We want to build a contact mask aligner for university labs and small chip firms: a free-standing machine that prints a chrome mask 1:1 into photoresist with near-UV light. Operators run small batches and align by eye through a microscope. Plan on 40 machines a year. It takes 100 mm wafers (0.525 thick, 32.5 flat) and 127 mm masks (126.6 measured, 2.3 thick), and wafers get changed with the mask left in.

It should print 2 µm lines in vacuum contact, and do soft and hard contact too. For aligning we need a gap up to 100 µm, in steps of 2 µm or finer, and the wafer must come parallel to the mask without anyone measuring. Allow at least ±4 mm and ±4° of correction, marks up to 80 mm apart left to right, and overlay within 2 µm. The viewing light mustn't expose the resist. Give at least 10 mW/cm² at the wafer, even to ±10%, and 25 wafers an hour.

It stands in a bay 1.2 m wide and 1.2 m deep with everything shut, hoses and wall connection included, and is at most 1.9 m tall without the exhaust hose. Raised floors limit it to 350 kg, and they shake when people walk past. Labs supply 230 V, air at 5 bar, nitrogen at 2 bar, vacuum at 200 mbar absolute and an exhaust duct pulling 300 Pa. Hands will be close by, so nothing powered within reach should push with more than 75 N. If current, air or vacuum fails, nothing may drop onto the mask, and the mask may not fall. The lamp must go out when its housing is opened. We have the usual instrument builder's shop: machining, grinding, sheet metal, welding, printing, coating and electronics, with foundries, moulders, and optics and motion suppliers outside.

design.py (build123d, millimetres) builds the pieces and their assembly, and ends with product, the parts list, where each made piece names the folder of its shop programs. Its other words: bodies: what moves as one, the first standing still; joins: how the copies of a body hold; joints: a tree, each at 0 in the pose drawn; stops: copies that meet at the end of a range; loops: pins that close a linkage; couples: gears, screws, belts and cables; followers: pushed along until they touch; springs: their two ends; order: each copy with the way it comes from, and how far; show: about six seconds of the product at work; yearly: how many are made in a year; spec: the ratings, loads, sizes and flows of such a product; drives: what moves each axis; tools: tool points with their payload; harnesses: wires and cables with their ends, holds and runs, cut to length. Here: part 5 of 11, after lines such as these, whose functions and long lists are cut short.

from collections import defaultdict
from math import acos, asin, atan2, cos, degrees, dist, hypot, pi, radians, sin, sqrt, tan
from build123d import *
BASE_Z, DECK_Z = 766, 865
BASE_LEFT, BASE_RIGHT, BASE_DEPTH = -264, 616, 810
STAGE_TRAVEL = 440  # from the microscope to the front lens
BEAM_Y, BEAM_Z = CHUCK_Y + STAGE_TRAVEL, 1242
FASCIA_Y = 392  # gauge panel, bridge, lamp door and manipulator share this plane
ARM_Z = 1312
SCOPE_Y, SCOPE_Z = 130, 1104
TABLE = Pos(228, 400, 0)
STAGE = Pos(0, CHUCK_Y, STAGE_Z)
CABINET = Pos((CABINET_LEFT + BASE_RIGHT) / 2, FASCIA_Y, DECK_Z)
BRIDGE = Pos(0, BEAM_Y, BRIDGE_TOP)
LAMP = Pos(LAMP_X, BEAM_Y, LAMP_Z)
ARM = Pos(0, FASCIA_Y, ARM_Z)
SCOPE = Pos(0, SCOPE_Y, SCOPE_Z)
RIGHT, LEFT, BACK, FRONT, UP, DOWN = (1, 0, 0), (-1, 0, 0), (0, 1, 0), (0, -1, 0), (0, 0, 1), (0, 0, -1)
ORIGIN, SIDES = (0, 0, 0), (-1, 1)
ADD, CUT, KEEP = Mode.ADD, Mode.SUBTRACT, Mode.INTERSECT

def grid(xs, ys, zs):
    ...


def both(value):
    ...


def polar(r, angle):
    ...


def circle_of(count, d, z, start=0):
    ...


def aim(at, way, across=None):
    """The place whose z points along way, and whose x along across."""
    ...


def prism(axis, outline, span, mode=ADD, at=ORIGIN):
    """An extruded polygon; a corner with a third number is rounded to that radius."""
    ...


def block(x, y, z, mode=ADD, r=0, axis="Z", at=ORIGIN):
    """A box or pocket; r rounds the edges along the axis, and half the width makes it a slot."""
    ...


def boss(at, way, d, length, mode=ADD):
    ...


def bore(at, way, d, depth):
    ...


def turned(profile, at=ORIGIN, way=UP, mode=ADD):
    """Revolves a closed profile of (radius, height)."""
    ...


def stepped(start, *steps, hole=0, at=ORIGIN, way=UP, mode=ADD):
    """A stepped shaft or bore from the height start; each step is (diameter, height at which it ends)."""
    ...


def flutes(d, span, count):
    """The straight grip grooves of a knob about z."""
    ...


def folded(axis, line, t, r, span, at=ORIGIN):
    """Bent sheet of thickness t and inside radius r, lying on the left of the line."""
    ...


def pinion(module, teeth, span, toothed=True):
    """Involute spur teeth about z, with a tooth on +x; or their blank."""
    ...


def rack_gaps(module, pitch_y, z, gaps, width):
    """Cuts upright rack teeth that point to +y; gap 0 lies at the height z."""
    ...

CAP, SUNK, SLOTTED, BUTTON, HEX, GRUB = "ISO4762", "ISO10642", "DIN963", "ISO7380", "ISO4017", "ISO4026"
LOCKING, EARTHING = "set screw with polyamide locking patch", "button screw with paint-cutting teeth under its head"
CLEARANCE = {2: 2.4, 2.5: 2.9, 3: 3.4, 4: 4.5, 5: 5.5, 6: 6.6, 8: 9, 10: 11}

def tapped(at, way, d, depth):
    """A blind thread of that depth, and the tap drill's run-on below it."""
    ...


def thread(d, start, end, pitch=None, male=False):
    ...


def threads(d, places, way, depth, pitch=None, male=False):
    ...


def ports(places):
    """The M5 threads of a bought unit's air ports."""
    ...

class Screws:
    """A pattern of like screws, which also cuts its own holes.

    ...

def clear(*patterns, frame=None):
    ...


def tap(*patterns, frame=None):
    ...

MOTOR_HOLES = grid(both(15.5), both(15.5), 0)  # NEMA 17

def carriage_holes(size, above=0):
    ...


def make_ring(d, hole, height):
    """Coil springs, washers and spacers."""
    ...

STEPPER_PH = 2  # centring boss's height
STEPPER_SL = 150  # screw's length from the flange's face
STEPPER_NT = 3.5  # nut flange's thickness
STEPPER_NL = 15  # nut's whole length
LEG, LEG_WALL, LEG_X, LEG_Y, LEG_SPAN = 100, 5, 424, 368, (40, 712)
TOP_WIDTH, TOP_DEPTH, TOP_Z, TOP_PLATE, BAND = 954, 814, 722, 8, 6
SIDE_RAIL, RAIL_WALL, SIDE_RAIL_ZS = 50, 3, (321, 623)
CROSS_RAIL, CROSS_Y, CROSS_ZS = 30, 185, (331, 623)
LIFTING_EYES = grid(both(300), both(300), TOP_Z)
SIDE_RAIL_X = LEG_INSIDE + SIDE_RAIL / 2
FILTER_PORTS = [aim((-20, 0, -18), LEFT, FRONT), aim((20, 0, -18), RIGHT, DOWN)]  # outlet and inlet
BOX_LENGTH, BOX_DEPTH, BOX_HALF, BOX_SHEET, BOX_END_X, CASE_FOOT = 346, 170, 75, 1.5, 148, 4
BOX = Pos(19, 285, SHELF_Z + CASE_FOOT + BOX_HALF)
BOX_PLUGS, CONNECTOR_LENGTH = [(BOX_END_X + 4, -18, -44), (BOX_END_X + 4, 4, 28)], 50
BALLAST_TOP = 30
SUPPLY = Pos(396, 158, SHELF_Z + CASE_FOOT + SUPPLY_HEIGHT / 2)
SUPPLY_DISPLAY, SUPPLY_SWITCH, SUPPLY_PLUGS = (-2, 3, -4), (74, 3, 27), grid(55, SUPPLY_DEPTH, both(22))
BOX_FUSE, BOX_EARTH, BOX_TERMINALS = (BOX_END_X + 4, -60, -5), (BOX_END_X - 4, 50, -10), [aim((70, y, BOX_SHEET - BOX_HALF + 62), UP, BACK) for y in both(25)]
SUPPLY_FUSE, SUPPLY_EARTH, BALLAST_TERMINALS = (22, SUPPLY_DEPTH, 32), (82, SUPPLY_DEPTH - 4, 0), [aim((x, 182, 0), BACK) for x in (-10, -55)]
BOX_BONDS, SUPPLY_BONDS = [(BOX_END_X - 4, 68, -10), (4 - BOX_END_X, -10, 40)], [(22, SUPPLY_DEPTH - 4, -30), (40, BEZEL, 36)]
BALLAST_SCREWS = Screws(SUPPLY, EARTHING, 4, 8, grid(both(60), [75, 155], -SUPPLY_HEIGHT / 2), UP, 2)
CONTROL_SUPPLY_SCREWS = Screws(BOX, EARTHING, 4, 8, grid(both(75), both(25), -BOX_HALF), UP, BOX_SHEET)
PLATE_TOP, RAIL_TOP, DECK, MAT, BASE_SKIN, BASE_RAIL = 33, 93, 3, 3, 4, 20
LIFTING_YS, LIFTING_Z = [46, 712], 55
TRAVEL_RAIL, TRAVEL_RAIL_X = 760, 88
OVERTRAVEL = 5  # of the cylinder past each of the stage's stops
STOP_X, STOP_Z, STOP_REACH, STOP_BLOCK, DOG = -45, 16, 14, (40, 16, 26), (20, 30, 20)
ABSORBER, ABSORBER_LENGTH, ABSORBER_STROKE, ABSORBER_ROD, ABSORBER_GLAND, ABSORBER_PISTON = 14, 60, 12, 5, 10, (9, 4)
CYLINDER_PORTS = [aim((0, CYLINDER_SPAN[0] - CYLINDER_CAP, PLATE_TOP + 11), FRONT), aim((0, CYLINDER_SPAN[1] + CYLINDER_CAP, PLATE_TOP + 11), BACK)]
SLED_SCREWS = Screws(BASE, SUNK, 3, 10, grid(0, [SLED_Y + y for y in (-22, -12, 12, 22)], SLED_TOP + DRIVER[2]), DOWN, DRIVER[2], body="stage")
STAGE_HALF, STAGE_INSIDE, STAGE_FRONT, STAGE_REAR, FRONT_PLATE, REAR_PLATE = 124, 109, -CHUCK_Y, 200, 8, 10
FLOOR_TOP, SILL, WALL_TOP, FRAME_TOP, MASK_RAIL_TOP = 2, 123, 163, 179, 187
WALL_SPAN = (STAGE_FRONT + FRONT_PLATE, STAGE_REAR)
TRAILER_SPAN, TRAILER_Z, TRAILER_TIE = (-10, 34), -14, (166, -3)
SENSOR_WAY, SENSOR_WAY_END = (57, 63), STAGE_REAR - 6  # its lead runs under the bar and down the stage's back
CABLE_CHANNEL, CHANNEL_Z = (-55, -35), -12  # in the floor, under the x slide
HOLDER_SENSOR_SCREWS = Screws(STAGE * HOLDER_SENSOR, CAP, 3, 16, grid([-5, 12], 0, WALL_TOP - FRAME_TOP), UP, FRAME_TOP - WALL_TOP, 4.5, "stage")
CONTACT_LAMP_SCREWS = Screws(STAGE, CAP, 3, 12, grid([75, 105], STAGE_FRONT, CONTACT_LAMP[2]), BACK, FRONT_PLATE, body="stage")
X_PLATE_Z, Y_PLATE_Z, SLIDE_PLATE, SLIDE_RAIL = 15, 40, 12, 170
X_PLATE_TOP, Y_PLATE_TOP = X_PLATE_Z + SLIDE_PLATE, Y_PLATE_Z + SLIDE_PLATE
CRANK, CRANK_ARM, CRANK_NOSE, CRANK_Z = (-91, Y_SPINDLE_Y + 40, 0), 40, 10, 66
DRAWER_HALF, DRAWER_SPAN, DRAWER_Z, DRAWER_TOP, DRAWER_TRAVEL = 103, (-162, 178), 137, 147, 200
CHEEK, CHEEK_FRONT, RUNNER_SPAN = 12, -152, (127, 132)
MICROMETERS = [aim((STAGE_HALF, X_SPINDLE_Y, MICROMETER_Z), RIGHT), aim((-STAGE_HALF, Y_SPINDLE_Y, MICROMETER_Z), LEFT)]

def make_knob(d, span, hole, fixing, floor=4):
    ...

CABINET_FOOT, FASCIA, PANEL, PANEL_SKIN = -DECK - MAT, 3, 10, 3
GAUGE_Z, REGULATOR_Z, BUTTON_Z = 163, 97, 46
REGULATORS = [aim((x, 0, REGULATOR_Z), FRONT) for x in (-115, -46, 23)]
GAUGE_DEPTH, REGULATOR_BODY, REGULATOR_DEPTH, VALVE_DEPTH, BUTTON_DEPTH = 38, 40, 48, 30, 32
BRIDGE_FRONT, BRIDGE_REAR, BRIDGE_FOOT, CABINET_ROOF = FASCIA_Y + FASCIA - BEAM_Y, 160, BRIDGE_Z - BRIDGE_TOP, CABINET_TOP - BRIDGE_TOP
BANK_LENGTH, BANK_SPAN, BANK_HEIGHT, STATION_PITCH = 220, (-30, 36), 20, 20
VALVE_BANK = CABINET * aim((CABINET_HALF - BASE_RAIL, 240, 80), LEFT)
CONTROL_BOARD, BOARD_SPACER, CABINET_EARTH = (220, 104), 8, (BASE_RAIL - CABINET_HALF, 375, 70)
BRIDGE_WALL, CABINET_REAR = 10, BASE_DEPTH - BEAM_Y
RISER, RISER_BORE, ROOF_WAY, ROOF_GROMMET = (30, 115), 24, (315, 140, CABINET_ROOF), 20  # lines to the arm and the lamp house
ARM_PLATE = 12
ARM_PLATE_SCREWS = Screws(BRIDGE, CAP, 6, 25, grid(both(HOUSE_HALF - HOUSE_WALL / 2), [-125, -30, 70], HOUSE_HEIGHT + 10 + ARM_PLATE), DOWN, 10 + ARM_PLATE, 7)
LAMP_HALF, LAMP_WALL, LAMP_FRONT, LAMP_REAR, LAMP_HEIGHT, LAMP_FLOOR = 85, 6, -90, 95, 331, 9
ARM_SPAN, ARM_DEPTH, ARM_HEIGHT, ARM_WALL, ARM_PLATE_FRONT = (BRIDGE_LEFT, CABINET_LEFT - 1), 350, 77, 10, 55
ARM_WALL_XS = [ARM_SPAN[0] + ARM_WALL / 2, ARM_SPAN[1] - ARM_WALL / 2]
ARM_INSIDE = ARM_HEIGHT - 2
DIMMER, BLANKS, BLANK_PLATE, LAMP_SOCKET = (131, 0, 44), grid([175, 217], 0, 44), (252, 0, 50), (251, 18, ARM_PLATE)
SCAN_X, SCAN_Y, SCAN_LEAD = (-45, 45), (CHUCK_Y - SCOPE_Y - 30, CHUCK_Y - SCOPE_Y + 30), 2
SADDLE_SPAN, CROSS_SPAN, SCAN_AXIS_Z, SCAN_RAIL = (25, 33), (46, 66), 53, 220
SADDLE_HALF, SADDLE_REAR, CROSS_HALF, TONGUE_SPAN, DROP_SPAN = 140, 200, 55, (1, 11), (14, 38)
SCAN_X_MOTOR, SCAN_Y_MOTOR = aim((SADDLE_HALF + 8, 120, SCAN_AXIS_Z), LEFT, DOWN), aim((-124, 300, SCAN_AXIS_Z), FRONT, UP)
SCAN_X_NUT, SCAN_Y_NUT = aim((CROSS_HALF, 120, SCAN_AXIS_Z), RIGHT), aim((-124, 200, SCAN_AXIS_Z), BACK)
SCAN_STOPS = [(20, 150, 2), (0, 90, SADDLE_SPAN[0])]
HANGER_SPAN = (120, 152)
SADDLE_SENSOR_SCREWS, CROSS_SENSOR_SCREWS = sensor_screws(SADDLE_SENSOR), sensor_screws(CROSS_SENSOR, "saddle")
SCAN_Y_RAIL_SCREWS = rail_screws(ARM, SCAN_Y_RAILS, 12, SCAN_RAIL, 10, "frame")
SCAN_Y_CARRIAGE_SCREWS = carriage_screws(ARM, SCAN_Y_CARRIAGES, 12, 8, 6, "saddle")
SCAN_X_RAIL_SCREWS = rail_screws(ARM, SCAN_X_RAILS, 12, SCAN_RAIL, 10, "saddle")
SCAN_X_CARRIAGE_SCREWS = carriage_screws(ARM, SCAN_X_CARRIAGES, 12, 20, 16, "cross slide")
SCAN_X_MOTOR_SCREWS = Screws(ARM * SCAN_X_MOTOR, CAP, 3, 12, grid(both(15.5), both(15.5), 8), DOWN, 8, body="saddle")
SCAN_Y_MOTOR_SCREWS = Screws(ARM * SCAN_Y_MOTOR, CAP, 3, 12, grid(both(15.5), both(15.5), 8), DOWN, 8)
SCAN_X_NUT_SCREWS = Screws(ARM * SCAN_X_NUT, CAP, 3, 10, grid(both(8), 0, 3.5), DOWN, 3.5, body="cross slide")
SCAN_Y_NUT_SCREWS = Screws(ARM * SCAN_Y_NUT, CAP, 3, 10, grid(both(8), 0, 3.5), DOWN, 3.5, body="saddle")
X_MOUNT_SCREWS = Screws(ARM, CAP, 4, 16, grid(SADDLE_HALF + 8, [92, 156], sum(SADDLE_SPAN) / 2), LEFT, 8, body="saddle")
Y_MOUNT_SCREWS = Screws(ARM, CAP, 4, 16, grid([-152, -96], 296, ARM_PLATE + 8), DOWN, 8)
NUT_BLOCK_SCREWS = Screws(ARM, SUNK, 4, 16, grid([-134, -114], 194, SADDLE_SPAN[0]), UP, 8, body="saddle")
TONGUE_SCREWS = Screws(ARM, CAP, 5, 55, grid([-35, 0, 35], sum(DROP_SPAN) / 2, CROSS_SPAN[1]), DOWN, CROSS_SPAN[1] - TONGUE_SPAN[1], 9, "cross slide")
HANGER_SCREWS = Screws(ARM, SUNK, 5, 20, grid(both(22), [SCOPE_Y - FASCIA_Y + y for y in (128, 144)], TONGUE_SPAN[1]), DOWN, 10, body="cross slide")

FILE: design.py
ARM_WALL_SCREWS = Screws(ARM, CAP, 4, 16, grid(ARM_WALL_XS, [75, 200, 330], 0), UP, ARM_PLATE, 4.5)
ARM_FRONT_SCREWS = Screws(ARM, BUTTON, 3, 10, [*grid(ARM_WALL_XS, 0, [21, 67]), (216, 0, ARM_PLATE + 5)], BACK, FASCIA)
ARM_LID_SCREWS = Screws(ARM, BUTTON, 3, 10, grid(ARM_WALL_XS, [110, 300], ARM_HEIGHT), DOWN, 2)
SOCKET_PLATE_SCREWS = Screws(ARM, SUNK, 3, 16, grid(ARM_SPAN[1], [32, 46], ARM_PLATE + 5), LEFT, ARM_WALL)


def make_arm_plate():
    with BuildPart() as plate:
        block(ARM_SPAN, (ARM_PLATE_FRONT, ARM_DEPTH), (0, ARM_PLATE))
        block(224, (0, DROP_SPAN[1] + SCAN_Y[1] + 4), (0, ARM_PLATE), CUT, r=6)
        bore((*SCAN_STOPS[0][:2], 0), UP, 6, ARM_PLATE)
        bore((RISER[0], RISER[1] + BEAM_Y - FASCIA_Y, 0), UP, RISER_BORE, ARM_PLATE)
        clear(ARM_PLATE_SCREWS, ARM_WALL_SCREWS, frame=ARM)
        tap(SCAN_Y_RAIL_SCREWS, Y_MOUNT_SCREWS, SADDLE_SENSOR_SCREWS, frame=ARM)
    return plate.part


def make_arm_wall():  # both sides are drilled alike
    with BuildPart() as wall:
        block(ARM_WALL, (FASCIA, ARM_DEPTH), (ARM_PLATE, ARM_INSIDE), at=(ARM_WALL_XS[1], 0, 0))
        fillet(wall.edges().filter_by(Axis.X).group_by(Axis.Z)[-1].sort_by(Axis.Y)[-1], 3)
        clear(SOCKET_PLATE_SCREWS)
        tap(ARM_WALL_SCREWS, ARM_FRONT_SCREWS, ARM_LID_SCREWS)
    return wall.part


def make_arm_lid():
    with BuildPart() as lid:
        folded("X", [(ARM_DEPTH + 2, 2), (ARM_DEPTH + 2, ARM_HEIGHT), (FASCIA, ARM_HEIGHT)], 2, 2, ARM_SPAN)
        clear(ARM_LID_SCREWS)
    return lid.part


def make_arm_front():
    with BuildPart() as front:
        block(ARM_SPAN, (0, FASCIA), (ARM_PLATE, ARM_HEIGHT), r=1, axis="Y")
        bore([DIMMER, *BLANKS], BACK, 10.2, FASCIA)
        block(3, (0, FASCIA), (0, 8), CUT, at=BLANKS)  # key notches
        block(22, (0, FASCIA), 16, CUT, at=BLANK_PLATE)
        bore(grid([243, 258], 0, 28), BACK, 3, FASCIA)
        clear(ARM_FRONT_SCREWS)
    return front.part


def make_dimmer():
    with BuildPart() as dimmer:
        stepped(-FASCIA - 12, (24, -FASCIA), (10, 4))
        bore((0, 0, 4), DOWN, 6.05, 14)
    return dimmer.part


def make_dimmer_knob():
    with BuildPart() as knob:
        stepped(-10, (6, 4.2), (18, 16))
        flutes(18, (6, 16), 24)
    return knob.part


def make_hole_plug():
    with BuildPart() as plug:
        turned([(0, -7), (4.6, -7), (5.5, -FASCIA), (5.05, -FASCIA), (5.05, 0), (6, 0), (5.5, 1), (0, 1.5)])
    return plug.part


def make_blanking_plate():
    with BuildPart() as plate:
        block(24, 18, (0, 1))
        block(21.9, 15.9, (-7, 0))
        prism("X", [(-8.4, -FASCIA), (8.4, -FASCIA), (7.9, -7), (-7.9, -7)], 10)
    return plate.part


def make_socket_plate():
    with BuildPart() as plate:
        block((110, ARM_SPAN[1] - ARM_WALL), (FASCIA, ARM_PLATE_FRONT), (ARM_PLATE, ARM_PLATE + 10))
        bore(LAMP_SOCKET, UP, 16, 10)  # M16 x 0.75
        tap(SOCKET_PLATE_SCREWS, ARM_FRONT_SCREWS)
    return plate.part


PLUG_LENGTH = 61


def make_illuminator_plug():
    with BuildPart() as plug:
        stepped(-10, (16, 0), (18, 8), (17, 14), (18, 24), (13, 34))
        flutes(18, (14, 24), 24)
    return plug.part


def make_plug_boot():
    with BuildPart() as boot:
        turned([(0, 34), (4.5, 34), (3.2, PLUG_LENGTH), (0, PLUG_LENGTH)])
    return boot.part


def make_saddle():
    with BuildPart() as saddle:
        block(2 * SADDLE_HALF, (DROP_SPAN[1] + 2, SADDLE_REAR), SADDLE_SPAN, r=3)
        block(7, (-SCAN_Y[1] - 3, 3 - SCAN_Y[0]), (0, 40), CUT, r=3.5, at=SCAN_STOPS[0])
        bore(SCAN_STOPS[1], UP, 6, 8)
        clear(SCAN_Y_CARRIAGE_SCREWS, NUT_BLOCK_SCREWS, frame=ARM)
        tap(SCAN_X_RAIL_SCREWS, X_MOUNT_SCREWS, CROSS_SENSOR_SCREWS, frame=ARM)
    return saddle.part


def make_cross_slide():
    with BuildPart() as slide:
        block(2 * CROSS_HALF, (DROP_SPAN[0], 192), CROSS_SPAN, r=3)
        bore(tuple(SCAN_X_NUT.position), LEFT, 10.4, 2 * CROSS_HALF)
        block((-SCAN_X[1] - 3, 3 - SCAN_X[0]), 7, (0, 31), CUT, r=3.5, at=SCAN_STOPS[1])
        clear(SCAN_X_CARRIAGE_SCREWS, TONGUE_SCREWS, frame=ARM)
        tap(SCAN_X_NUT_SCREWS, frame=ARM)
    return slide.part


def make_x_motor_mount():
    with BuildPart() as mount:
        block((SADDLE_HALF, SADDLE_HALF + 8), (85, 163), (SADDLE_SPAN[0] - 1, ARM_INSIDE - 1), r=3, axis="X")
        bore(tuple(SCAN_X_MOTOR.position), LEFT, 22.1, 8)
        clear(SCAN_X_MOTOR_SCREWS, X_MOUNT_SCREWS, frame=ARM)
    return mount.part


def make_y_motor_mount():
    x, y, _ = SCAN_Y_MOTOR.position
    with BuildPart() as mount:
        block(44, (-8, 0), (ARM_PLATE, ARM_INSIDE - 1), at=(x, y, 0))
        block(68, (-8, 0), (ARM_PLATE, ARM_PLATE + 8), at=(x, y, 0))
        bore(tuple(SCAN_Y_MOTOR.position), FRONT, 22.1, 8)
        clear(SCAN_Y_MOTOR_SCREWS, Y_MOUNT_SCREWS, frame=ARM)
    return mount.part


def make_nut_block():
    x, y, _ = SCAN_Y_NUT.position
    with BuildPart() as lug:
        block(30, (-12, 0), (SADDLE_SPAN[1], CROSS_SPAN[1]), at=(x, y, 0))
        bore(tuple(SCAN_Y_NUT.position), FRONT, 10.4, 12)
        tap(SCAN_Y_NUT_SCREWS, NUT_BLOCK_SCREWS, frame=ARM)
    return lug.part


NUT_FLANGE = Pos(0, 0, 1.5 + STEPPER_NT - (STEPPER_SL + STEPPER_PH + STEPPER_NL) / 2)


def make_drop_block():
    with BuildPart() as spacer:
        block(100, DROP_SPAN, (TONGUE_SPAN[1], CROSS_SPAN[0]))
        clear(TONGUE_SCREWS)
    return spacer.part


def make_tongue():
    front = SCOPE_Y - FASCIA_Y + HANGER_SPAN[0]
    half = [(38, front, 2), (38, front + 40, 20), (50, -20, 20), (50, DROP_SPAN[1], 2)]
    with BuildPart() as tongue:
        prism("Z", half + [(-x, y, r) for x, y, r in half[::-1]], TONGUE_SPAN)
        clear(HANGER_SCREWS)
        tap(TONGUE_SCREWS)
    return tongue.part


# ---------------------------------------------------------------- microscope

# With the microscope lowered the mask is sharp at +2; at the focus stop the objectives clear the holder's relief, also while the turret turns.
SCOPE_HALF, SCOPE_FRONT, SCOPE_TOP, SCOPE_LIFT, FOCUS, SHARP = 22, -23, 64, 20, (0, 16), 2
COLUMN_HALF, COLUMN_FACES, FOCUS_BLOCK, LIFT_FACES, GUIDE_TOP = 17, (40.5, 55), (SCOPE_TOP + FOCUS[1], 166), (88, 102), 188
FOCUS_COVER, FOCUS_STOP = (34, 38), 5
GIB, GIB_DIMPLE = 2, (3.1, 1)
FOCUS_SHAFT, FOCUS_SHAFT_HALF = 6, 41
# The left knob turns the pinion through a ball reducer, 0.49 a turn; lengths count from the middle
FINE_RATIO, FINE_HUB, FINE_CASE, FOCUS_KNOB, FOCUS_KNOB_END = 64, 29, 34, 34, 47
FOCUS_MODULE, FOCUS_TEETH, FOCUS_GAPS, FOCUS_FACE, FOCUS_LINE, FOCUS_Z = 0.5, 20, range(-13, 6), 10, 59.5, 141
FOCUS_RACK_Z = 135
FOCUS_RADIUS = FOCUS_MODULE * FOCUS_TEETH / 2
FOCUS_ENDS = [aim((0, FOCUS_LINE + FOCUS_RADIUS, FOCUS_Z), way) for way in (RIGHT, LEFT)]
TURRET_TILT, TURRET_APEX, TURRET_SEAT, SHOULDER = 22, 24, 31, 50  # the objectives' axes meet in the apex
TURRET = Pos(0, 0, TURRET_APEX) * Rot(180 - TURRET_TILT, 0, 0)
TURRET_PLACES = [Rot(0, 0, 90 * k) * Rot(TURRET_TILT, 0, 0) * Pos(0, 0, SHOULDER) for k in range(4)]
TURRET_PILOT = 4
RMS, RMS_PITCH, RMS_LENGTH = 20.32, 0.706, 4.5  # RMS objective thread
LIGHT_Z, BULB_SEAT, ILLUMINATOR_END, LEAD_SLEEVE = 9, 192, 203, 2.5
LEAD_START = Pos(0, 0, ILLUMINATOR_END) * Rot(0, 0, -45) * Rot(0, 30, 0)  # the sleeve turns the lead down and to the rear, clear of the lamp door
FILTER_SLOT = ((-14.5, 14.5), (SCOPE_FRONT, 10), (40, 44))
# The filter slide is drawn out by its lip; a ball plunger over a dimple keeps it home
FILTER_PLAY, FILTER_LIP, FILTER_PULL, FILTER_CATCH = 0.2, (26, 5, 1.2), 40, (10, -17.5, FILTER_SLOT[2][1])
GLASS_SEAT, SAFE_GLASS = 73, 2  # yellow glass between bulb and beam splitter keeps the resist unexposed
ILLUMINATOR = SCOPE * aim((0, 0, LIGHT_Z), RIGHT)
EYE_SLOPE, EYE_SPACING, EYE_TUBE = 30, 58, 24
EYE_FACE = Pos(0, -90, 83) * Rot(90 - EYE_SLOPE, 0, 0)
EYES = [EYE_FACE * Pos(x, 18, 0) for x in both(EYE_SPACING / 2)]
STROKE_SCREW, SLIDE_PORT = (26, 95, 118), aim((-32, 111, 140), LEFT, UP)
SLIDE_REED = SCOPE * aim((32, 111, 165), RIGHT, UP)  # closed while the microscope is up; the stage travels only then

LIFT_BODY_SCREWS = Screws(SCOPE, CAP, 5, 30, grid(both(20), HANGER_SPAN[1], [135, 178]), FRONT, 32, 11, "cross slide")
FOCUS_BLOCK_SCREWS = Screws(SCOPE, CAP, 4, 30, grid(both(12.5), COLUMN_FACES[1], [126, 158]), BACK, LIFT_FACES[0] - COLUMN_FACES[1], 10, "focus block")
LIFT_PLATE_SCREWS = Screws(SCOPE, SUNK, 3, 10, grid(both(14), LIFT_FACES[0] - 3, 209), BACK, 3, body="focus block")
FOCUS_COVER_SCREWS = Screws(SCOPE, CAP, 2, 6, grid(both(19.5), FOCUS_COVER[0], [85, 112]), BACK, 4, 2, "focus block")
GIB_ZS = [89 + 23 * k for k in range(4)]
GIB_SCREWS = Screws(SCOPE, LOCKING, 3, 5, grid(0, FOCUS_COVER[0], GIB_ZS), BACK, 0, 0.5, "focus block")
FOCUS_KNOB_SCREWS = Screws(SCOPE * FOCUS_ENDS[0], GRUB, 4, 10, (13, 0, 37), LEFT, 0, body="focus knob")
FINE_HUB_SCREW = Screws(SCOPE * FOCUS_ENDS[1], LOCKING, 3, 5, (-8, 0, FINE_HUB - 3), RIGHT, 0, body="focus knob")
FINE_CASE_SCREWS = Screws(SCOPE * FOCUS_ENDS[1], CAP, 3, 16, [(*polar(12.5, a), FINE_CASE) for a in both(45)], DOWN, FINE_CASE - SCOPE_HALF, 3.2, "focus block")
FOCUS_COLUMN_SCREWS = Screws(SCOPE, CAP, 4, 30, grid(both(10), sum(COLUMN_FACES) / 2, -14), UP, SCOPE_TOP + 14, 56, "microscope")
FOCUS_RACK_SCREWS = Screws(SCOPE, CAP, 2, 6, grid(0, FOCUS_LINE + FOCUS_MODULE, [FOCUS_RACK_Z - 19, FOCUS_RACK_Z + 19]), FRONT, 5, 2.5, "microscope")
BULB_SCREWS = Screws(ILLUMINATOR, SUNK, 3, 16, grid(0, both(8.5), ILLUMINATOR_END), DOWN, ILLUMINATOR_END - BULB_SEAT, body="microscope")
FOCUS_STOP_SCREW = Screws(SCOPE, SUNK, 3, 10, (0, COLUMN_FACES[0] - FOCUS_STOP, 181), BACK, FOCUS_STOP, body="microscope")
SCOPE_COVER_SCREWS = Screws(SCOPE, CAP, 2, 6, grid(both(15.5), SCOPE_FRONT - 2, 5) + grid(0, SCOPE_FRONT - 2, [28, 56]), BACK, 2, body="microscope")
HEAD_SCREW = Screws(SCOPE, LOCKING, 3, 5, (-SCOPE_HALF, 0, SCOPE_TOP - 3.5), RIGHT, 0, 3, "microscope")
# The nosepiece sits on a pilot and two screws, which are driven through its objective holes
TURRET_SCREWS = Screws(SCOPE * TURRET, SUNK, 3, 10, grid(both(15), 0, TURRET_SEAT + 4), DOWN, 4, body="microscope")


def make_hanger():
    with BuildPart() as hanger:
        block(76, HANGER_SPAN, (120, ARM_Z - SCOPE_Z + TONGUE_SPAN[0]), r=2)
        clear(LIFT_BODY_SCREWS)
        tap(HANGER_SCREWS, frame=SCOPE)
    return hanger.part


def lift_guide(play):
    half = [(4 + play, LIFT_FACES[1] + play), (4 + play, 99 + play), (8 + play, 99 + play), (8 + play, 95 - play)]
    return half + [(-x, y) for x, y in half[::-1]]


def make_air_slide_body():
    with BuildPart() as body:
        block(64, (LIFT_FACES[1], HANGER_SPAN[0]), (118, 218))
        prism("Z", lift_guide(0), (128, GUIDE_TOP))
        bore(tuple(SLIDE_PORT.position), RIGHT, 5, 6)
        block((29, 32), (109, 113), (118, 218), CUT)  # sensor slot
        tap(LIFT_BODY_SCREWS)
    return body.part


def make_air_slide_table():
    with BuildPart() as table:
        block(64, (LIFT_FACES[0], LIFT_FACES[1] - 0.3), (118, 218))
        prism("Z", lift_guide(0.05), (128, GUIDE_TOP + SCOPE_LIFT), CUT)
        stepped(0, (5, 26), (13, 31), at=STROKE_SCREW, way=DOWN)
        tap(FOCUS_BLOCK_SCREWS, LIFT_PLATE_SCREWS)
    return table.part


def make_lift_plate():
    with BuildPart() as plate:
        block(42, (LIFT_FACES[0] - 3, LIFT_FACES[0]), (191, 218), r=1, axis="Y")
        clear(LIFT_PLATE_SCREWS)
    return plate.part


def make_focus_block():
    front, floor, (bottom, top) = FOCUS_COVER[1], COLUMN_FACES[1], FOCUS_BLOCK
    with BuildPart() as guide:
        prism("X", [(front, bottom), (72, bottom), (LIFT_FACES[0], 96), (LIFT_FACES[0], GUIDE_TOP), (58, GUIDE_TOP), (58, top, 4), (front, top)], 2 * SCOPE_HALF)
        block(2 * COLUMN_HALF, (front, floor + 0.05), (bottom, GUIDE_TOP), CUT)
        block(10, (floor, floor + 6), (bottom, GUIDE_TOP), CUT)
        bore((-SCOPE_HALF, FOCUS_LINE + FOCUS_RADIUS, FOCUS_Z), RIGHT, 12, 2 * SCOPE_HALF)
        tapped(grid(SCOPE_HALF, FOCUS_LINE + FOCUS_RADIUS, [FOCUS_Z + z for z in both(35)]), LEFT, 6, 8)  # for accessories
        tapped([(SCOPE_HALF, 80, FOCUS_Z - 35), (SCOPE_HALF, 80, FOCUS_Z + 40)], LEFT, 5, 6)
        clear(FOCUS_BLOCK_SCREWS)
        tap(FOCUS_COVER_SCREWS)
        tap(FINE_CASE_SCREWS, frame=SCOPE)
    return guide.part


def make_focus_bush():
    return make_ring(12.03, 6.04, 12)


def make_focus_cover():
    with BuildPart() as cover:
        block(2 * SCOPE_HALF + 2, FOCUS_COVER, FOCUS_BLOCK)
        clear(FOCUS_COVER_SCREWS)
        tap(GIB_SCREWS)
    return cover.part


def make_focus_gib():  # takes up the column's play; its screws stand in the dimples
    back = COLUMN_FACES[0] - GIB
    with BuildPart() as gib:
        block(2 * COLUMN_HALF - 0.4, (back, COLUMN_FACES[0]), (FOCUS_BLOCK[0] + 1, FOCUS_BLOCK[1] - 1), r=1, axis="Y")
        bore(grid(0, back, GIB_ZS), BACK, *GIB_DIMPLE)
    return gib.part


def make_focus_pinion(toothed=True):
    with BuildPart() as shaft:
        pinion(FOCUS_MODULE, FOCUS_TEETH, FOCUS_FACE, toothed)
        boss((0, 0, -FINE_HUB), UP, FOCUS_SHAFT, FINE_HUB + FOCUS_SHAFT_HALF)
    return shaft.part


def make_focus_knob():
    with BuildPart() as knob:
        add(make_knob(FOCUS_KNOB, (30, FOCUS_KNOB_END), FOCUS_SHAFT, FOCUS_KNOB_SCREWS, floor=6))
        stepped(SCOPE_HALF + 0.5, (30, 30), hole=FOCUS_SHAFT)
        bore((0, 0, FOCUS_KNOB_END), DOWN, 4, 1)
    return knob.part


def make_fine_knob():
    with BuildPart() as knob:
        stepped(FINE_HUB + 0.1, (10, FINE_HUB + 1.2), (FOCUS_SHAFT - 0.02, FINE_CASE + 0.05), (12, FINE_CASE + 0.5), (FOCUS_KNOB, FOCUS_KNOB_END))
        chamfer(knob.edges().group_by(Axis.Z)[-1], 1)
        flutes(FOCUS_KNOB, (FINE_CASE + 2, FOCUS_KNOB_END), 36)
        bore((0, 0, FOCUS_KNOB_END), DOWN, 4, 1)
        bore(FINE_CASE_SCREWS.places, UP, 6, FOCUS_KNOB_END - FINE_CASE)  # the case's screws go in here
    return knob.part


def make_reducer_case():
    with BuildPart() as case:
        stepped(SCOPE_HALF, (FOCUS_KNOB, FINE_CASE), hole=FOCUS_SHAFT + 0.02)
        stepped(SCOPE_HALF, (16.8, FINE_HUB + 1.25), mode=CUT)
        bore((0, 0, FINE_HUB - 3), LEFT, CLEARANCE[3], 17)
        clear(FINE_CASE_SCREWS)
    return case.part


def make_reducer_hub():
    with BuildPart() as hub:
        stepped(SCOPE_HALF + 0.5, (16, FINE_HUB), hole=FOCUS_SHAFT + 0.02)
        bore((0, 0, FINE_HUB - 3), LEFT, 3, 8)  # M3
    return hub.part


def make_focus_column():
    with BuildPart() as column:
        block(2 * COLUMN_HALF - 0.06, (COLUMN_FACES[0], COLUMN_FACES[1]), (SCOPE_TOP, GUIDE_TOP))
        tap(FOCUS_COLUMN_SCREWS, FOCUS_RACK_SCREWS, FOCUS_STOP_SCREW)
    return column.part


def make_focus_rack(toothed=True):
    with BuildPart() as rack:
        block(8, (COLUMN_FACES[1], FOCUS_LINE + FOCUS_MODULE), (FOCUS_RACK_Z - 24, FOCUS_RACK_Z + 24))
        if toothed:
            rack_gaps(FOCUS_MODULE, FOCUS_LINE, FOCUS_Z, FOCUS_GAPS, 8)
        clear(FOCUS_RACK_SCREWS)
    return rack.part


def make_focus_stop():
    with BuildPart() as stop:
        block(13, (COLUMN_FACES[0] - FOCUS_STOP, COLUMN_FACES[0]), (FOCUS_BLOCK[1] - FOCUS[0], GUIDE_TOP))
        clear(FOCUS_STOP_SCREW)
    return stop.part


def make_microscope_body():
    with BuildPart() as body:
        block(2 * SCOPE_HALF, (SCOPE_FRONT, COLUMN_FACES[1]), (-14, SCOPE_TOP))
        block(60, 120, (TURRET_SEAT, 80), CUT, at=TURRET)
        with Locations(TURRET):
            bore((0, 0, TURRET_SEAT), DOWN, TURRET_PILOT, 4)
        tap(TURRET_SCREWS, frame=SCOPE)
        stepped(-14, (12, SCOPE_TOP - 7), (28.05, SCOPE_TOP), mode=CUT)
        stepped(0, (12, 14), (20, SCOPE_HALF), at=(0, 0, LIGHT_Z), way=RIGHT, mode=CUT)  # M20 x 1
        block(20.4, (SCOPE_FRONT, 7), 14.2, CUT, r=3, axis="Y", at=(0, 0, LIGHT_Z + 0.1))
        block(*FILTER_SLOT, CUT, r=1.5, axis="Y")
        bore(FILTER_CATCH, UP, 5, SCOPE_TOP)  # M5
        tap(SCOPE_COVER_SCREWS, HEAD_SCREW)
        clear(FOCUS_COLUMN_SCREWS)
    return body.part


def make_yellow_filter():
    (_, side), depth, (floor, ceiling) = FILTER_SLOT
    top, (width, reach, sheet) = ceiling - FILTER_PLAY, FILTER_LIP
    with BuildPart() as slide:
        block(2 * side - FILTER_PLAY, depth, (floor, top), r=1.5, axis="Y")
        block(width, (SCOPE_FRONT - reach, SCOPE_FRONT + reach), (top - sheet, top), r=2)
        bore((0, 0, top), DOWN, 18, 0.6)  # the glass lies under the frame's face
        bore((*FILTER_CATCH[:2], top), DOWN, 1.9, 0.6)
    return slide.part


def make_microscope_cover():
    (_, side), _, (floor, ceiling) = FILTER_SLOT
    with BuildPart() as cover:
        block(2 * SCOPE_HALF, (SCOPE_FRONT - 2, SCOPE_FRONT), (1, SCOPE_TOP))
        block(2 * side + 0.6, (SCOPE_FRONT - 2, SCOPE_FRONT), (floor - 0.4, ceiling + 0.4), CUT, r=1, axis="Y")
        clear(SCOPE_COVER_SCREWS)
    return cover.part


def make_turret_plate():
    with BuildPart() as plate:
        stepped(TURRET_SEAT - 3, (TURRET_PILOT - 0.02, TURRET_SEAT), (58, TURRET_SEAT + 2), (42, TURRET_SEAT + 4), (6, TURRET_SEAT + 12), (9, TURRET_SEAT + 14))
        with Locations(TURRET_PLACES[0]):
            bore(ORIGIN, DOWN, 12, 30)
        clear(TURRET_SCREWS)
    return plate.part


def make_turret():
    def cone(r):
        return r, SHOULDER / cos(radians(TURRET_TILT)) - r * tan(radians(TURRET_TILT))

    with BuildPart() as turret:
        turned([(0, TURRET_SEAT + 2.05), (31, TURRET_SEAT + 2.05), (31, TURRET_SEAT + 7.5), (30, TURRET_SEAT + 7.5), cone(29.5), cone(5), (0, cone(5)[1])])
        flutes(62, (TURRET_SEAT + 2, TURRET_SEAT + 7.5), 72)
        stepped(TURRET_SEAT, (42.2, TURRET_SEAT + 4.05), (6.05, TURRET_SEAT + 11.95), (9.1, TURRET_SEAT + 14.1), mode=CUT)
        with Locations(*TURRET_PLACES):
            stepped(-30, (12, -5), (RMS, 2), mode=CUT)
    return turret.part


def objective_barrel(steps, nose, length, seam, lens):
    """From the RMS thread to the front lens; each step is (diameter, distance from the shoulder at which it ends)."""
    r = nose / 2
    stepped(-RMS_LENGTH, (RMS, 0), *steps)
    turned([(0, 0), (r, 0), (r, seam), (r - 0.2, seam + 0.2), (r, seam + 0.4), (r, length - 1.2), (r - 1.5, length), (lens / 2 + 1, length), (lens / 2, length - 1), (0, length - 1)])


def make_objective_5x():
    """Stout, with a narrow collar and a wide grip ring low on its barrel."""
    with BuildPart() as objective:
        objective_barrel([(23, 5), (22.5, 16.5), (24, 23)], nose=20, length=31, seam=26.5, lens=9)
        flutes(23, (1, 4.5), 36)
        flutes(24, (16.5, 23), 44)
    return objective.part


def make_objective_10x():
    """Short, with a slim neck over its grip ring."""
    with BuildPart() as objective:
        objective_barrel([(22, 2), (19, 13), (21.5, 19.5)], nose=18.5, length=28, seam=24, lens=7)
        flutes(21.5, (13, 19.5), 40)
    return objective.part


def make_objective_20x():
    """Long, gripped at its collar, and stepped down to a slender nose."""
    with BuildPart() as objective:
        objective_barrel([(22, 7), (21, 18)], nose=16.5, length=33, seam=28, lens=5)
        flutes(22, (1, 7), 48)
    return objective.part


def make_turret_cap():
    with BuildPart() as cap:
        stepped(-RMS_LENGTH, (RMS, 0), (24, 2.5))
        flutes(24, (0, 2.5), 30)
    return cap.part


def make_binocular_head():
    _, chin_y, chin_z = EYE_FACE.position
    _, brow_y, brow_z = (EYE_FACE * Pos(0, 47, 0)).position
    with BuildPart() as head:
        prism("X", [(chin_y, chin_z, 2), (-54, SCOPE_TOP, 2), (-44, SCOPE_TOP, 2), (-44, brow_z, 2), (brow_y, brow_z, 2)], 124)
        block(2 * SCOPE_HALF, (-46, 24), (SCOPE_TOP, 116), r=3, axis="X")
        boss((0, 0, SCOPE_TOP), DOWN, 28, 6.5)
        with Locations(*EYES):
            stepped(0, (30, 10), (27, EYE_TUBE))
            bore((0, 0, EYE_TUBE), DOWN, 23.2, 22)  # eyepiece bore 23.2
    return head.part


def make_eyepiece():
    with BuildPart() as eyepiece:
        turned([(0, -18), (11.57, -18), (11.57, 0), (12.5, 0), (12.5, 6), (11, 8), (11, 22), (9.5, 24), (6, 24), (6, 22), (0, 22.8)])
    return eyepiece.part


def make_illuminator_tube():
    with BuildPart() as tube:
        stepped(16, (20, SCOPE_HALF - 1.5), (18.4, SCOPE_HALF), (28, 31), (33, 78), (30, 84), (33, 96), (28.4, 97.5), (30, 103), hole=14)
        bore((0, 0, GLASS_SEAT), UP, 24.1, 30)
    return tube.part


def make_illuminator_barrel():
    with BuildPart() as barrel:
        turned([(15, 96), (19, 96), (25.5, 102), (25.5, ILLUMINATOR_END - 3), (22.5, ILLUMINATOR_END - 3), (22.5, 104), (15, 104)])
        bore((0, 0, ILLUMINATOR_END - 3), DOWN, 46, 10)  # M46 x 1
        with Locations(*[Rot(0, 0, 45 * k) for k in range(8)]):
            bore(grid(18, 0, [112 + 18 * k for k in range(5)]), RIGHT, 11, 10)
    return barrel.part


def make_bulb_sleeve():
    """Ribbed light trap inside the barrel, and the barrel's end cap."""
    ribs = [step for z in range(110, 190, 6) for step in ((41, z + 2), (31, z + 6))]
    with BuildPart() as sleeve:
        stepped(110, *ribs, (46, ILLUMINATOR_END - 4.5), (44.4, ILLUMINATOR_END - 3), (51, ILLUMINATOR_END), hole=8.5)
        bore((0, 0, 110), UP, 26, BULB_SEAT - 110)
        bore(circle_of(6, 37, ILLUMINATOR_END), DOWN, 5, 9)
        clear(BULB_SCREWS)
    return sleeve.part


def make_illuminator_lamp():
    with BuildPart() as lamp:
        stepped(128, (14, 150), (24, BULB_SEAT), (8, ILLUMINATOR_END))
        with Locations(LEAD_START):
            stepped(-2, (6, LEAD_SLEEVE))
        with Locations((0, 0, 124)):
            Sphere(9)
        tap(BULB_SCREWS)
    return lamp.part

# ---------------------------------------------------------------- earth studs and cable ties

EARTH_STUDS = [BOX * aim(BOX_EARTH, LEFT, UP), SUPPLY * aim(SUPPLY_EARTH, FRONT, LEFT), CABINET * aim(CABINET_EARTH, RIGHT, DOWN),
               BOX * aim(BOX_BONDS[0], LEFT, UP), BOX * aim(BOX_BONDS[1], RIGHT, DOWN), SUPPLY * aim(SUPPLY_BONDS[0], FRONT, UP), SUPPLY * aim(SUPPLY_BONDS[1], BACK, LEFT)]
UPPER_RAIL_TOP, BASE_FLOOR, TIE_HEIGHT = CROSS_ZS[1] + SIDE_RAIL / 2, BASE_Z + PLATE_TOP, 4.5
TIES = {  # the piece that the mount sticks to, and its place; the bundle runs along its x
    **{f"front rail {k}": ("Upper cross rail-1", TABLE * aim((x, -CROSS_Y, UPPER_RAIL_TOP), UP)) for k, x in enumerate(both(200), 1)},
    **{f"side rail {k}": ("Side rail-4", TABLE * aim((SIDE_RAIL_X, y, UPPER_RAIL_TOP), UP, BACK)) for k, y in enumerate(both(120), 1)},
    **{f"rear rail {k}": ("Upper cross rail-2", TABLE * aim((x, CROSS_Y, UPPER_RAIL_TOP), UP)) for k, x in enumerate((280, -150), 1)},
    "trailing": ("Base plate-1", aim((263, 400, BASE_FLOOR), UP, BACK)),
    "cabinet rear": ("Base plate-1", aim((400, 757, BASE_FLOOR), UP)),
    "cabinet front": ("Base plate-1", aim((470, 450, BASE_FLOOR), UP)),
    "cabinet right": ("Base plate-1", aim((560, 545, BASE_FLOOR), UP, BACK)),
    "cabinet middle": ("Base plate-1", aim((440, 632, BASE_FLOOR), UP)),
    "cabinet wall": ("Right cabinet wall-1", VALVE_BANK * aim((30, -105, 0), UP, BACK)),
    **{f"bank {k}": ("Valve bank-1", VALVE_BANK * Pos(x, 26, BANK_HEIGHT)) for k, x in enumerate(both(30), 1)},
    "box": ("Control supply-1", BOX * Pos(-20, -40, BOX_SHEET - BOX_HALF + 50)),
    "ballast": ("Lamp ballast-1", SUPPLY * aim((68, 120, BALLAST_TOP), UP, BACK)),
    **{f"trough {k}": ("Trough liner-1", aim((40, y, BASE_FLOOR + 1), UP, BACK)) for k, y in enumerate((150, 280, 430, 580, 745), 1)},
    "well": ("Stage floor-1", STAGE * aim((76, 16, TRAILER_Z), UP)),
    **{f"channel {k}": ("Stage floor-1", STAGE * aim((x, sum(CABLE_CHANNEL) / 2, CHANNEL_Z), UP)) for k, x in enumerate((8, -32), 1)},
    **{f"stage right {k}": ("Stage floor-1", STAGE * aim((99, y, FLOOR_TOP), UP, BACK)) for k, y in enumerate((55, 150), 1)},
    "stage back": ("Stage back-1", STAGE * aim((sum(SENSOR_WAY) / 2, STAGE_REAR - REAR_PLATE, 65), FRONT, UP)),
    "stage side": ("Stage floor-1", STAGE * aim((-99, -68, FLOOR_TOP), UP, BACK)),
    "stage floor": ("Stage floor-1", STAGE * aim((-72, -112, FLOOR_TOP), UP)),
    "stage ports": ("Stage floor-1", STAGE * aim((0, -104, FLOOR_TOP), UP)),
    "stage front": ("Stage front-1", STAGE * aim((-42, WALL_SPAN[0], 52), BACK, UP)),
    "slide front": ("Y plate-1", STAGE * aim((-73, -65, Y_PLATE_TOP), UP, BACK)),
    "slide rear": ("Y plate-1", STAGE * aim((-73, 30, Y_PLATE_TOP), UP, BACK)),
    "cheek": ("Left cheek-1", STAGE * aim((CHEEK - DRAWER_HALF, 110, 114), RIGHT, BACK)),
    **{f"panel {side}": ("Gauge panel-1", CABINET * aim((x, PANEL, 13), BACK)) for side, x in (("left", -20), ("middle", 45), ("right", 110))},
    **{f"regulator {k}": (f"Regulator-{k}", CABINET * aim((REGULATORS[k - 1].position.X, 36, REGULATOR_Z - REGULATOR_BODY / 2), DOWN)) for k in (2, 3)},
    "cabinet top": ("Bridge-1", BRIDGE * aim((360, RISER[1] - 7, CABINET_ROOF - 2 - BRIDGE_WALL), DOWN)),
    "bridge rear": ("Bridge-1", BRIDGE * aim((160, BRIDGE_REAR - 36, -48), FRONT)),
    "bridge rib": ("Bridge-1", BRIDGE * aim((240, -105, -84), FRONT)),
    "under roof": ("Bridge-1", BRIDGE * aim((420, ROOF_WAY[1], CABINET_ROOF - 2 - BRIDGE_WALL), DOWN)),
    "roof front": ("Cabinet roof-1", BRIDGE * Pos(490, -120, CABINET_ROOF)),
    **{f"roof {name}": ("Cabinet roof-1", BRIDGE * aim((350, y, CABINET_ROOF), UP, BACK)) for name, y in (("middle", -60), ("rear", 70))},
    "lamp back": ("Lamp back-1", LAMP * aim((20, LAMP_REAR, 140), BACK, UP)),
    "arm rear": ("Arm plate-1", ARM * aim((125, 300, ARM_PLATE), UP)),
    **{f"arm side {k}": ("Arm plate-1", ARM * aim((256, y, ARM_PLATE), UP, BACK)) for k, y in enumerate((250, 90), 1)},
    "drop block": ("Drop block-1", ARM * aim((50, sum(DROP_SPAN) / 2, 34), RIGHT, UP)),
    "tongue": ("Tongue-1", ARM * aim((0, -70, TONGUE_SPAN[0]), DOWN) * Rot(0, 0, -30)),
}
TIE_MOUNTS = {name: f"Tie mount-{k}" for k, name in enumerate(TIES, 1)}


def make_tie_mount():
    with BuildPart() as mount:
        block(19, 19, (0, 1.5), r=2)
        block(9, 6, (1.5, TIE_HEIGHT))
        block(5, 6, (1.5, 3), CUT)
    return mount.part


# ---------------------------------------------------------------- materials, finishes and bought units

ALU, SHEET_ALU, STEEL = "aluminium 6061-T6", "aluminium 5052-H32", "mild steel S235"
STAINLESS, TURNED = "stainless steel 304", "stainless steel 303"
CREAM, RED, GREY, OLIVE = "#e0d3ac paint", "#d42a1a paint", "#a6adab paint", "#8c8e7a paint"
BLACK, HARD_COAT, FADED, SATIN = "#1b1b1d aluminium", "#5d5b52 aluminium", "#5c4652 aluminium", "#b9b8b4 aluminium"
MICA = "#3b3833 plastic"

TRAVEL_GUIDE = f"profile rail and carriage 15, standard, {TRAVEL_RAIL} long, 11.4 kN"
SLIDE_GUIDE, SCAN_GUIDE = (f"profile rail and carriage miniature 12, standard, {length} long, 2.84 kN" for length in (SLIDE_RAIL, SCAN_RAIL))
TRAVEL_DRIVE = f"rodless air cylinder 12 x {STAGE_TRAVEL + 2 * OVERTRAVEL}, cushioned, magnetic piston, 56 N at 5 bar"
SHOCK_ABSORBER = f"adjustable hydraulic shock absorber M14 x 1.5 with lock nut and positive stop, stroke {ABSORBER_STROKE}, from 0.1 m/s, to 110 kg effective"
LIFT_DRIVE = "lead screw stepper motor 17 x 34, 0.9 degrees, 24 V 1.3 A, fine screw 8 x 0.5, 36 long"
SCAN_DRIVE = "lead screw stepper motor 17 x 40, Tr8 x 2, 150 long"
SHUTTER_DRIVE = "miniature air cylinder 8 x 5 with spring return, 20 N at 5 bar"
AIR_SLIDE = "guided air slide, single-acting cylinder 12 x 20, 56 N at 5 bar"
ROTARY_BEARING = "bolted crossed roller bearing 55 x 120 x 15, static 29.5 kN"
PIVOT_BEARING = "spherical plain bearing 8 x 16 x 8"
MICROMETER = "micrometer head, 10 travel, 1 a turn with 0.05 fine drive, stem M16 x 1"
NOSEPIECE = "revolving nosepiece for 4 objectives, RMS, with detent"
FINE_DRIVE = f"coaxial ball planetary reducer {FINE_RATIO}:1 for fine focus, shafts 6, no backlash"
ARC_LAMP = "mercury short-arc lamp 60 V 350 W"
HEIGHT_VALVE = "lever height valve 3/3 for air isolators, push-in 4"
FILTER_UNIT = "air filter regulator M5, 0.5 to 6 bar, with gauge 32"
GAUGE = "panel pressure gauge 40 with front ring, push-in 4"
REGULATOR = "panel pressure regulator, push-in 4, neck M30 x 1.5"
PUSH_BUTTON = "lit push button 24 x 18, 24 V, neck M16 x 1"
TIMER_UNIT = "exposure timer 72 x 72, 0.1 to 999.9 s, 24 V 3 W"
DIMMER_UNIT = "panel potentiometer 10 k with knob, neck M10 x 1"
LAMP_PLUG = "circular socket and plug 3 pin, M16 x 0.75, 5 A"
MICROSWITCH = "microswitch 28 x 16 x 10 with pin plunger, 250 V 5 A"

CONNECTOR_THREAD, ELBOW_THREAD = threads(20, ORIGIN, DOWN, 8, 1.5, True), threads(5, ORIGIN, DOWN, 4, male=True)
CARRIAGE_THREADS = threads(3, carriage_holes(12), DOWN, 3.5)
MOTOR_THREADS = threads(3, MOTOR_HOLES, DOWN, 4.5)
OBJECTIVE_THREAD = threads(RMS, ORIGIN, DOWN, RMS_LENGTH, RMS_PITCH, True)
STUD_THREAD, FUSE_THREAD = threads(4, ORIGIN, DOWN, 4, male=True), threads(12, ORIGIN, DOWN, 10, 1, True)
EARTH_STUD = "earth stud M4 with nut and toothed washer"


def made(material, finish, planned=None):
    return {"material": material, "finish": finish, **({"threads": planned} if planned else {})}


def bought(name, finish, grams, tapped_holes=None, **more):
    return {"bought": name, "finish": finish, "grams": grams, **({"threads": tapped_holes} if tapped_holes else {}), **more}


PIECES = {
    "Table leg": made(STEEL, CREAM),
    "Foot plate": made(STEEL, CREAM, threads(16, (0, 0, LEG_SPAN[0]), DOWN, 10)),
    "Levelling foot": bought("steel levelling foot M16 x 60, base 80, 500 kg", "zinc steel", 450, threads(16, (0, 0, 23), UP, 52, male=True)),
    "Side rail": made(STEEL, CREAM),
    "Rail tab": made(STEEL, CREAM),
    "Upper cross rail": made(STEEL, CREAM),
    "Lower cross rail": made(STEEL, CREAM),
    "Table brace": made(STEEL, CREAM),
    "Nut M8": {"bought": "ISO4032 M8"},
    "Rail sleeve": bought("steel spacer 14 x 9 x 24", "zinc steel", 17),
    "Shelf": made("phenolic laminate", "#3a3b38 plastic"),
    "Air isolator": bought("diaphragm air isolator 72 x 150, 150 kg at 5 bar", CREAM, 1200),
    "Leg grommet": bought("rubber grommet 6 for hole 12, wall 5", "black rubber", 1, material="rubber"),
    "Height valve": bought(HEIGHT_VALVE, "aluminium", 132),
    "Top plate": made(STEEL, "dark grey paint", threads(12, LIFTING_EYES, UP, TOP_PLATE)),
    "Table top": made("MDF", "#b4adb2 paint"),
    "Front edge band": made("rubber EPDM", "black rubber"),
    "Side edge band": made("rubber EPDM", "black rubber"),
    "Band cover": made("ABS", "#e6dcc0 plastic"),
    "Guard plate": made(STEEL, CREAM),
    "Corner guard": made(STEEL, CREAM),
    "Filter bracket": made("steel DC01", "zinc steel"),
    "Filter regulator": bought(FILTER_UNIT, "black plastic", 190, threads(30, ORIGIN, UP, 12, 1.5, True) + ports(FILTER_PORTS)),
    "Filter dial": bought(FILTER_UNIT, "white paint", 1),
    "Air manifold": made(ALU, "aluminium"),
    "Hose elbow": bought("swivel hose elbow M5, union nut for hose 4", "#8a7c70 steel", 6, ELBOW_THREAD),
    "Leg strap": bought("stainless band clip 10 x 0.8, 450 long", "#4a4644 steel", 28, flexible=True),
    "Box floor": made(SHEET_ALU, GREY),
    "Box cover": made(SHEET_ALU, GREY),
    "Box front": made(ALU, BLACK),
    "Box back": made(ALU, BLACK, threads(20, BOX_PLUGS, LEFT, 8, 1.5) + threads(12, BOX_FUSE, LEFT, 8, 1)),
    "Mains connector": bought("circular mains inlet 2 pins and leading earth with its socket, shell 30, 250 V 10 A, M20 x 1.5", "zinc steel", 90, CONNECTOR_THREAD),
    "Panel connector": bought("circular connector 7 pin with plug, shell 25, 50 V 8 A, M20 x 1.5", "blackened steel", 65, CONNECTOR_THREAD),
    "Lamp connector": bought("circular outlet 4 sockets and earth with its plug, shell 35, 250 V 16 A, M20 x 1.5", "zinc steel", 115, CONNECTOR_THREAD),
    "Control supply": bought("enclosed power supply 230 V to 24 V 5 A and 6 V 3 A, 215 x 115 x 50", "aluminium", 1100, CONTROL_SUPPLY_SCREWS.threads()),
    "Mains fuse": bought("panel fuse holder M12 x 1 with fuse 5 x 20, 250 V 4 A slow", "black plastic", 7, FUSE_THREAD),
    "Mains switch": bought("snap-in rocker switch 19 x 13, 250 V 6 A", "black plastic", 6, material="PA6"),
    "Earth stud": bought(EARTH_STUD, "brass", 4, STUD_THREAD),
    "Case foot": {"bought": "FOOT 16x4"},
    "Supply bezel": made(ALU, BLACK),
    "Supply back": made(ALU, BLACK, threads(20, SUPPLY_PLUGS, FRONT, 4, 1.5) + threads(12, SUPPLY_FUSE, FRONT, 4, 1)),
    "Supply floor": made(SHEET_ALU, OLIVE),
    "Supply cover": made(SHEET_ALU, OLIVE),
    "Lamp ballast": bought("arc lamp supply module 230 V to 60 V 6 A, constant power 350 W", "aluminium", 4500, BALLAST_SCREWS.threads()),
    "Display board": made("FR4", "green plastic"),
    "Supply key": bought("tactile switch 6 x 6 with cap 10 x 10, 12 V 50 mA", "#77797c plastic", 1),
    "Supply display": bought("LED display 4 digits 5 V", "#6e1712 plastic", 10),
    "Base plate": made("aluminium A356", RED),
    "Base foot": made(TURNED, "stainless steel", threads(10, (0, 0, 13), DOWN, 10.5, male=True)),
    "Left base rail": made(ALU, RED, threads(16, grid(BASE_LEFT, LIFTING_YS, LIFTING_Z), RIGHT, BASE_RAIL)),
    "Left trough rail": made(ALU, BLACK),
    "Right trough rail": made(ALU, BLACK),
    "Middle base rail": made(ALU, BLACK),
    "Right base rail": made(ALU, RED, threads(16, grid(BASE_RIGHT, LIFTING_YS, LIFTING_Z), LEFT, BASE_RAIL)),
    "Lifting boss": made(TURNED, "chrome", [thread(16, (0, 0, -3), (0, 0, -18), male=True), thread(24, (0, 0, 12), (0, 0, 5), 1)]),
    "Boss cap": made(TURNED, "#7d6a5a steel", threads(24, (0, 0, 6.6), UP, 3.9, 1, True)),
    "Base front": made(SHEET_ALU, RED),
    "Base back": made(SHEET_ALU, "#38343a aluminium"),
    "Left deck": made(SHEET_ALU, BLACK),
    "Middle deck": made(SHEET_ALU, BLACK),
    "Rear deck": made(SHEET_ALU, BLACK),
    "Key deck": made(SHEET_ALU, BLACK),
    "Left mat": made("rubber NBR", "#1d1e1b rubber"),
    "Middle mat": made("rubber NBR", "#1d1e1b rubber"),
    "Key mat": made("rubber NBR", "#383a33 rubber"),
    "Trough liner": made("rubber NBR", "#1d1e1b rubber"),
    "Black key": bought("snap-in key switch 14 x 14, 24 V, black cap", "black plastic", 3, material="PA6"),
    "Red key": bought("snap-in key switch 14 x 14, 24 V, red cap", "#b8452f plastic", 3, material="PA6"),
    "Yellow key": bought("snap-in key switch 14 x 14, 24 V, yellow cap", "#d9a032 plastic", 3, material="PA6"),
    "Key board": made("FR4", "green plastic"),
    "Travel rail": bought(TRAVEL_GUIDE, "ground steel", 1100),
    "Travel carriage": bought(TRAVEL_GUIDE, "ground steel", 180, threads(4, carriage_holes(15), DOWN, 5)),
    "Travel cylinder": bought(TRAVEL_DRIVE, "aluminium", 650, ports(CYLINDER_PORTS)),
    "Cylinder elbow": bought("swivel hose elbow M5 with fine supply and exhaust throttles, for hose 4", "#8a7c70 steel", 6, ELBOW_THREAD),
    "Reed switch": bought("reed switch 24 V 0.1 A, spring clip for a cylinder's sensor slot 4", "black plastic", 8),
    "Travel sled": bought(TRAVEL_DRIVE, "aluminium", 120, SLED_SCREWS.threads()),
    "Travel stop": made(ALU, BLACK, threads(ABSORBER, (0, -STOP_BLOCK[1] / 2, STOP_Z), BACK, STOP_BLOCK[1], 1.5)),
    "Shock absorber": bought(SHOCK_ABSORBER, "blackened steel", 55, threads(ABSORBER, (0, 0, 3), UP, ABSORBER_LENGTH - 3, 1.5, True)),
    "Absorber rod": bought(SHOCK_ABSORBER, "chrome", 5),
    "Sled driver": made("brass C360", "brass"),
    "Travel dog": made("steel C45", "blackened steel"),
    "Stage floor": made(ALU, BLACK, threads(8, (*CRANK[:2], FLOOR_TOP), DOWN, 14)),
    "Trailing arm": made(SHEET_ALU, BLACK),
    "Right stage wall": made(ALU, CREAM, threads(16, tuple(MICROMETERS[0].position), LEFT, 15, 1)),
    "Left stage wall": made(ALU, CREAM, threads(16, tuple(MICROMETERS[1].position), RIGHT, 15, 1)),
    "Stage back": made(ALU, CREAM),
    "Stage front": made(ALU, CREAM),
    "Port nipple": bought("hose nipple M5 for hose 3", "chrome", 1.5, ELBOW_THREAD),
    "Stage rocker": bought("snap-in rocker switch 8 x 11, 24 V 1 A", "black plastic", 2, material="PA6"),
    "Front cleat": made(ALU, BLACK),
    "Contact lamp": bought("flanged signal lamp 15 x 18, red, 24 V 20 mA", "#a51f18 plastic", 6, CONTACT_LAMP_SCREWS.threads()),
    "Chuck valve": bought("miniature solenoid valve 2/2 for vacuum, tight both ways, push-in 3, 24 V 2 W", "#2f78b5 plastic", 45),
    "Side tab": made(ALU, CREAM),
    "Mask frame": made(ALU, HARD_COAT),
    "Left mask rail": made(ALU, HARD_COAT),
    "Right mask rail": made(ALU, HARD_COAT),
    "Rear bar": made(ALU, HARD_COAT),
    "Holder sensor": bought("diffuse light sensor 8 x 8 x 40, red light, 24 V NPN, senses 25, with lead", "#8d9094 steel", 14, HOLDER_SENSOR_SCREWS.threads()),
    "Ball plunger": bought("ball plunger M5 x 12, stainless, 15 to 22 N, thread locked", "stainless steel", 1.3, threads(5, ORIGIN, DOWN, 12, male=True)),
    "Stage rail": bought(SLIDE_GUIDE, "ground steel", 110),
    "Stage carriage": bought(SLIDE_GUIDE, "ground steel", 34, CARRIAGE_THREADS),
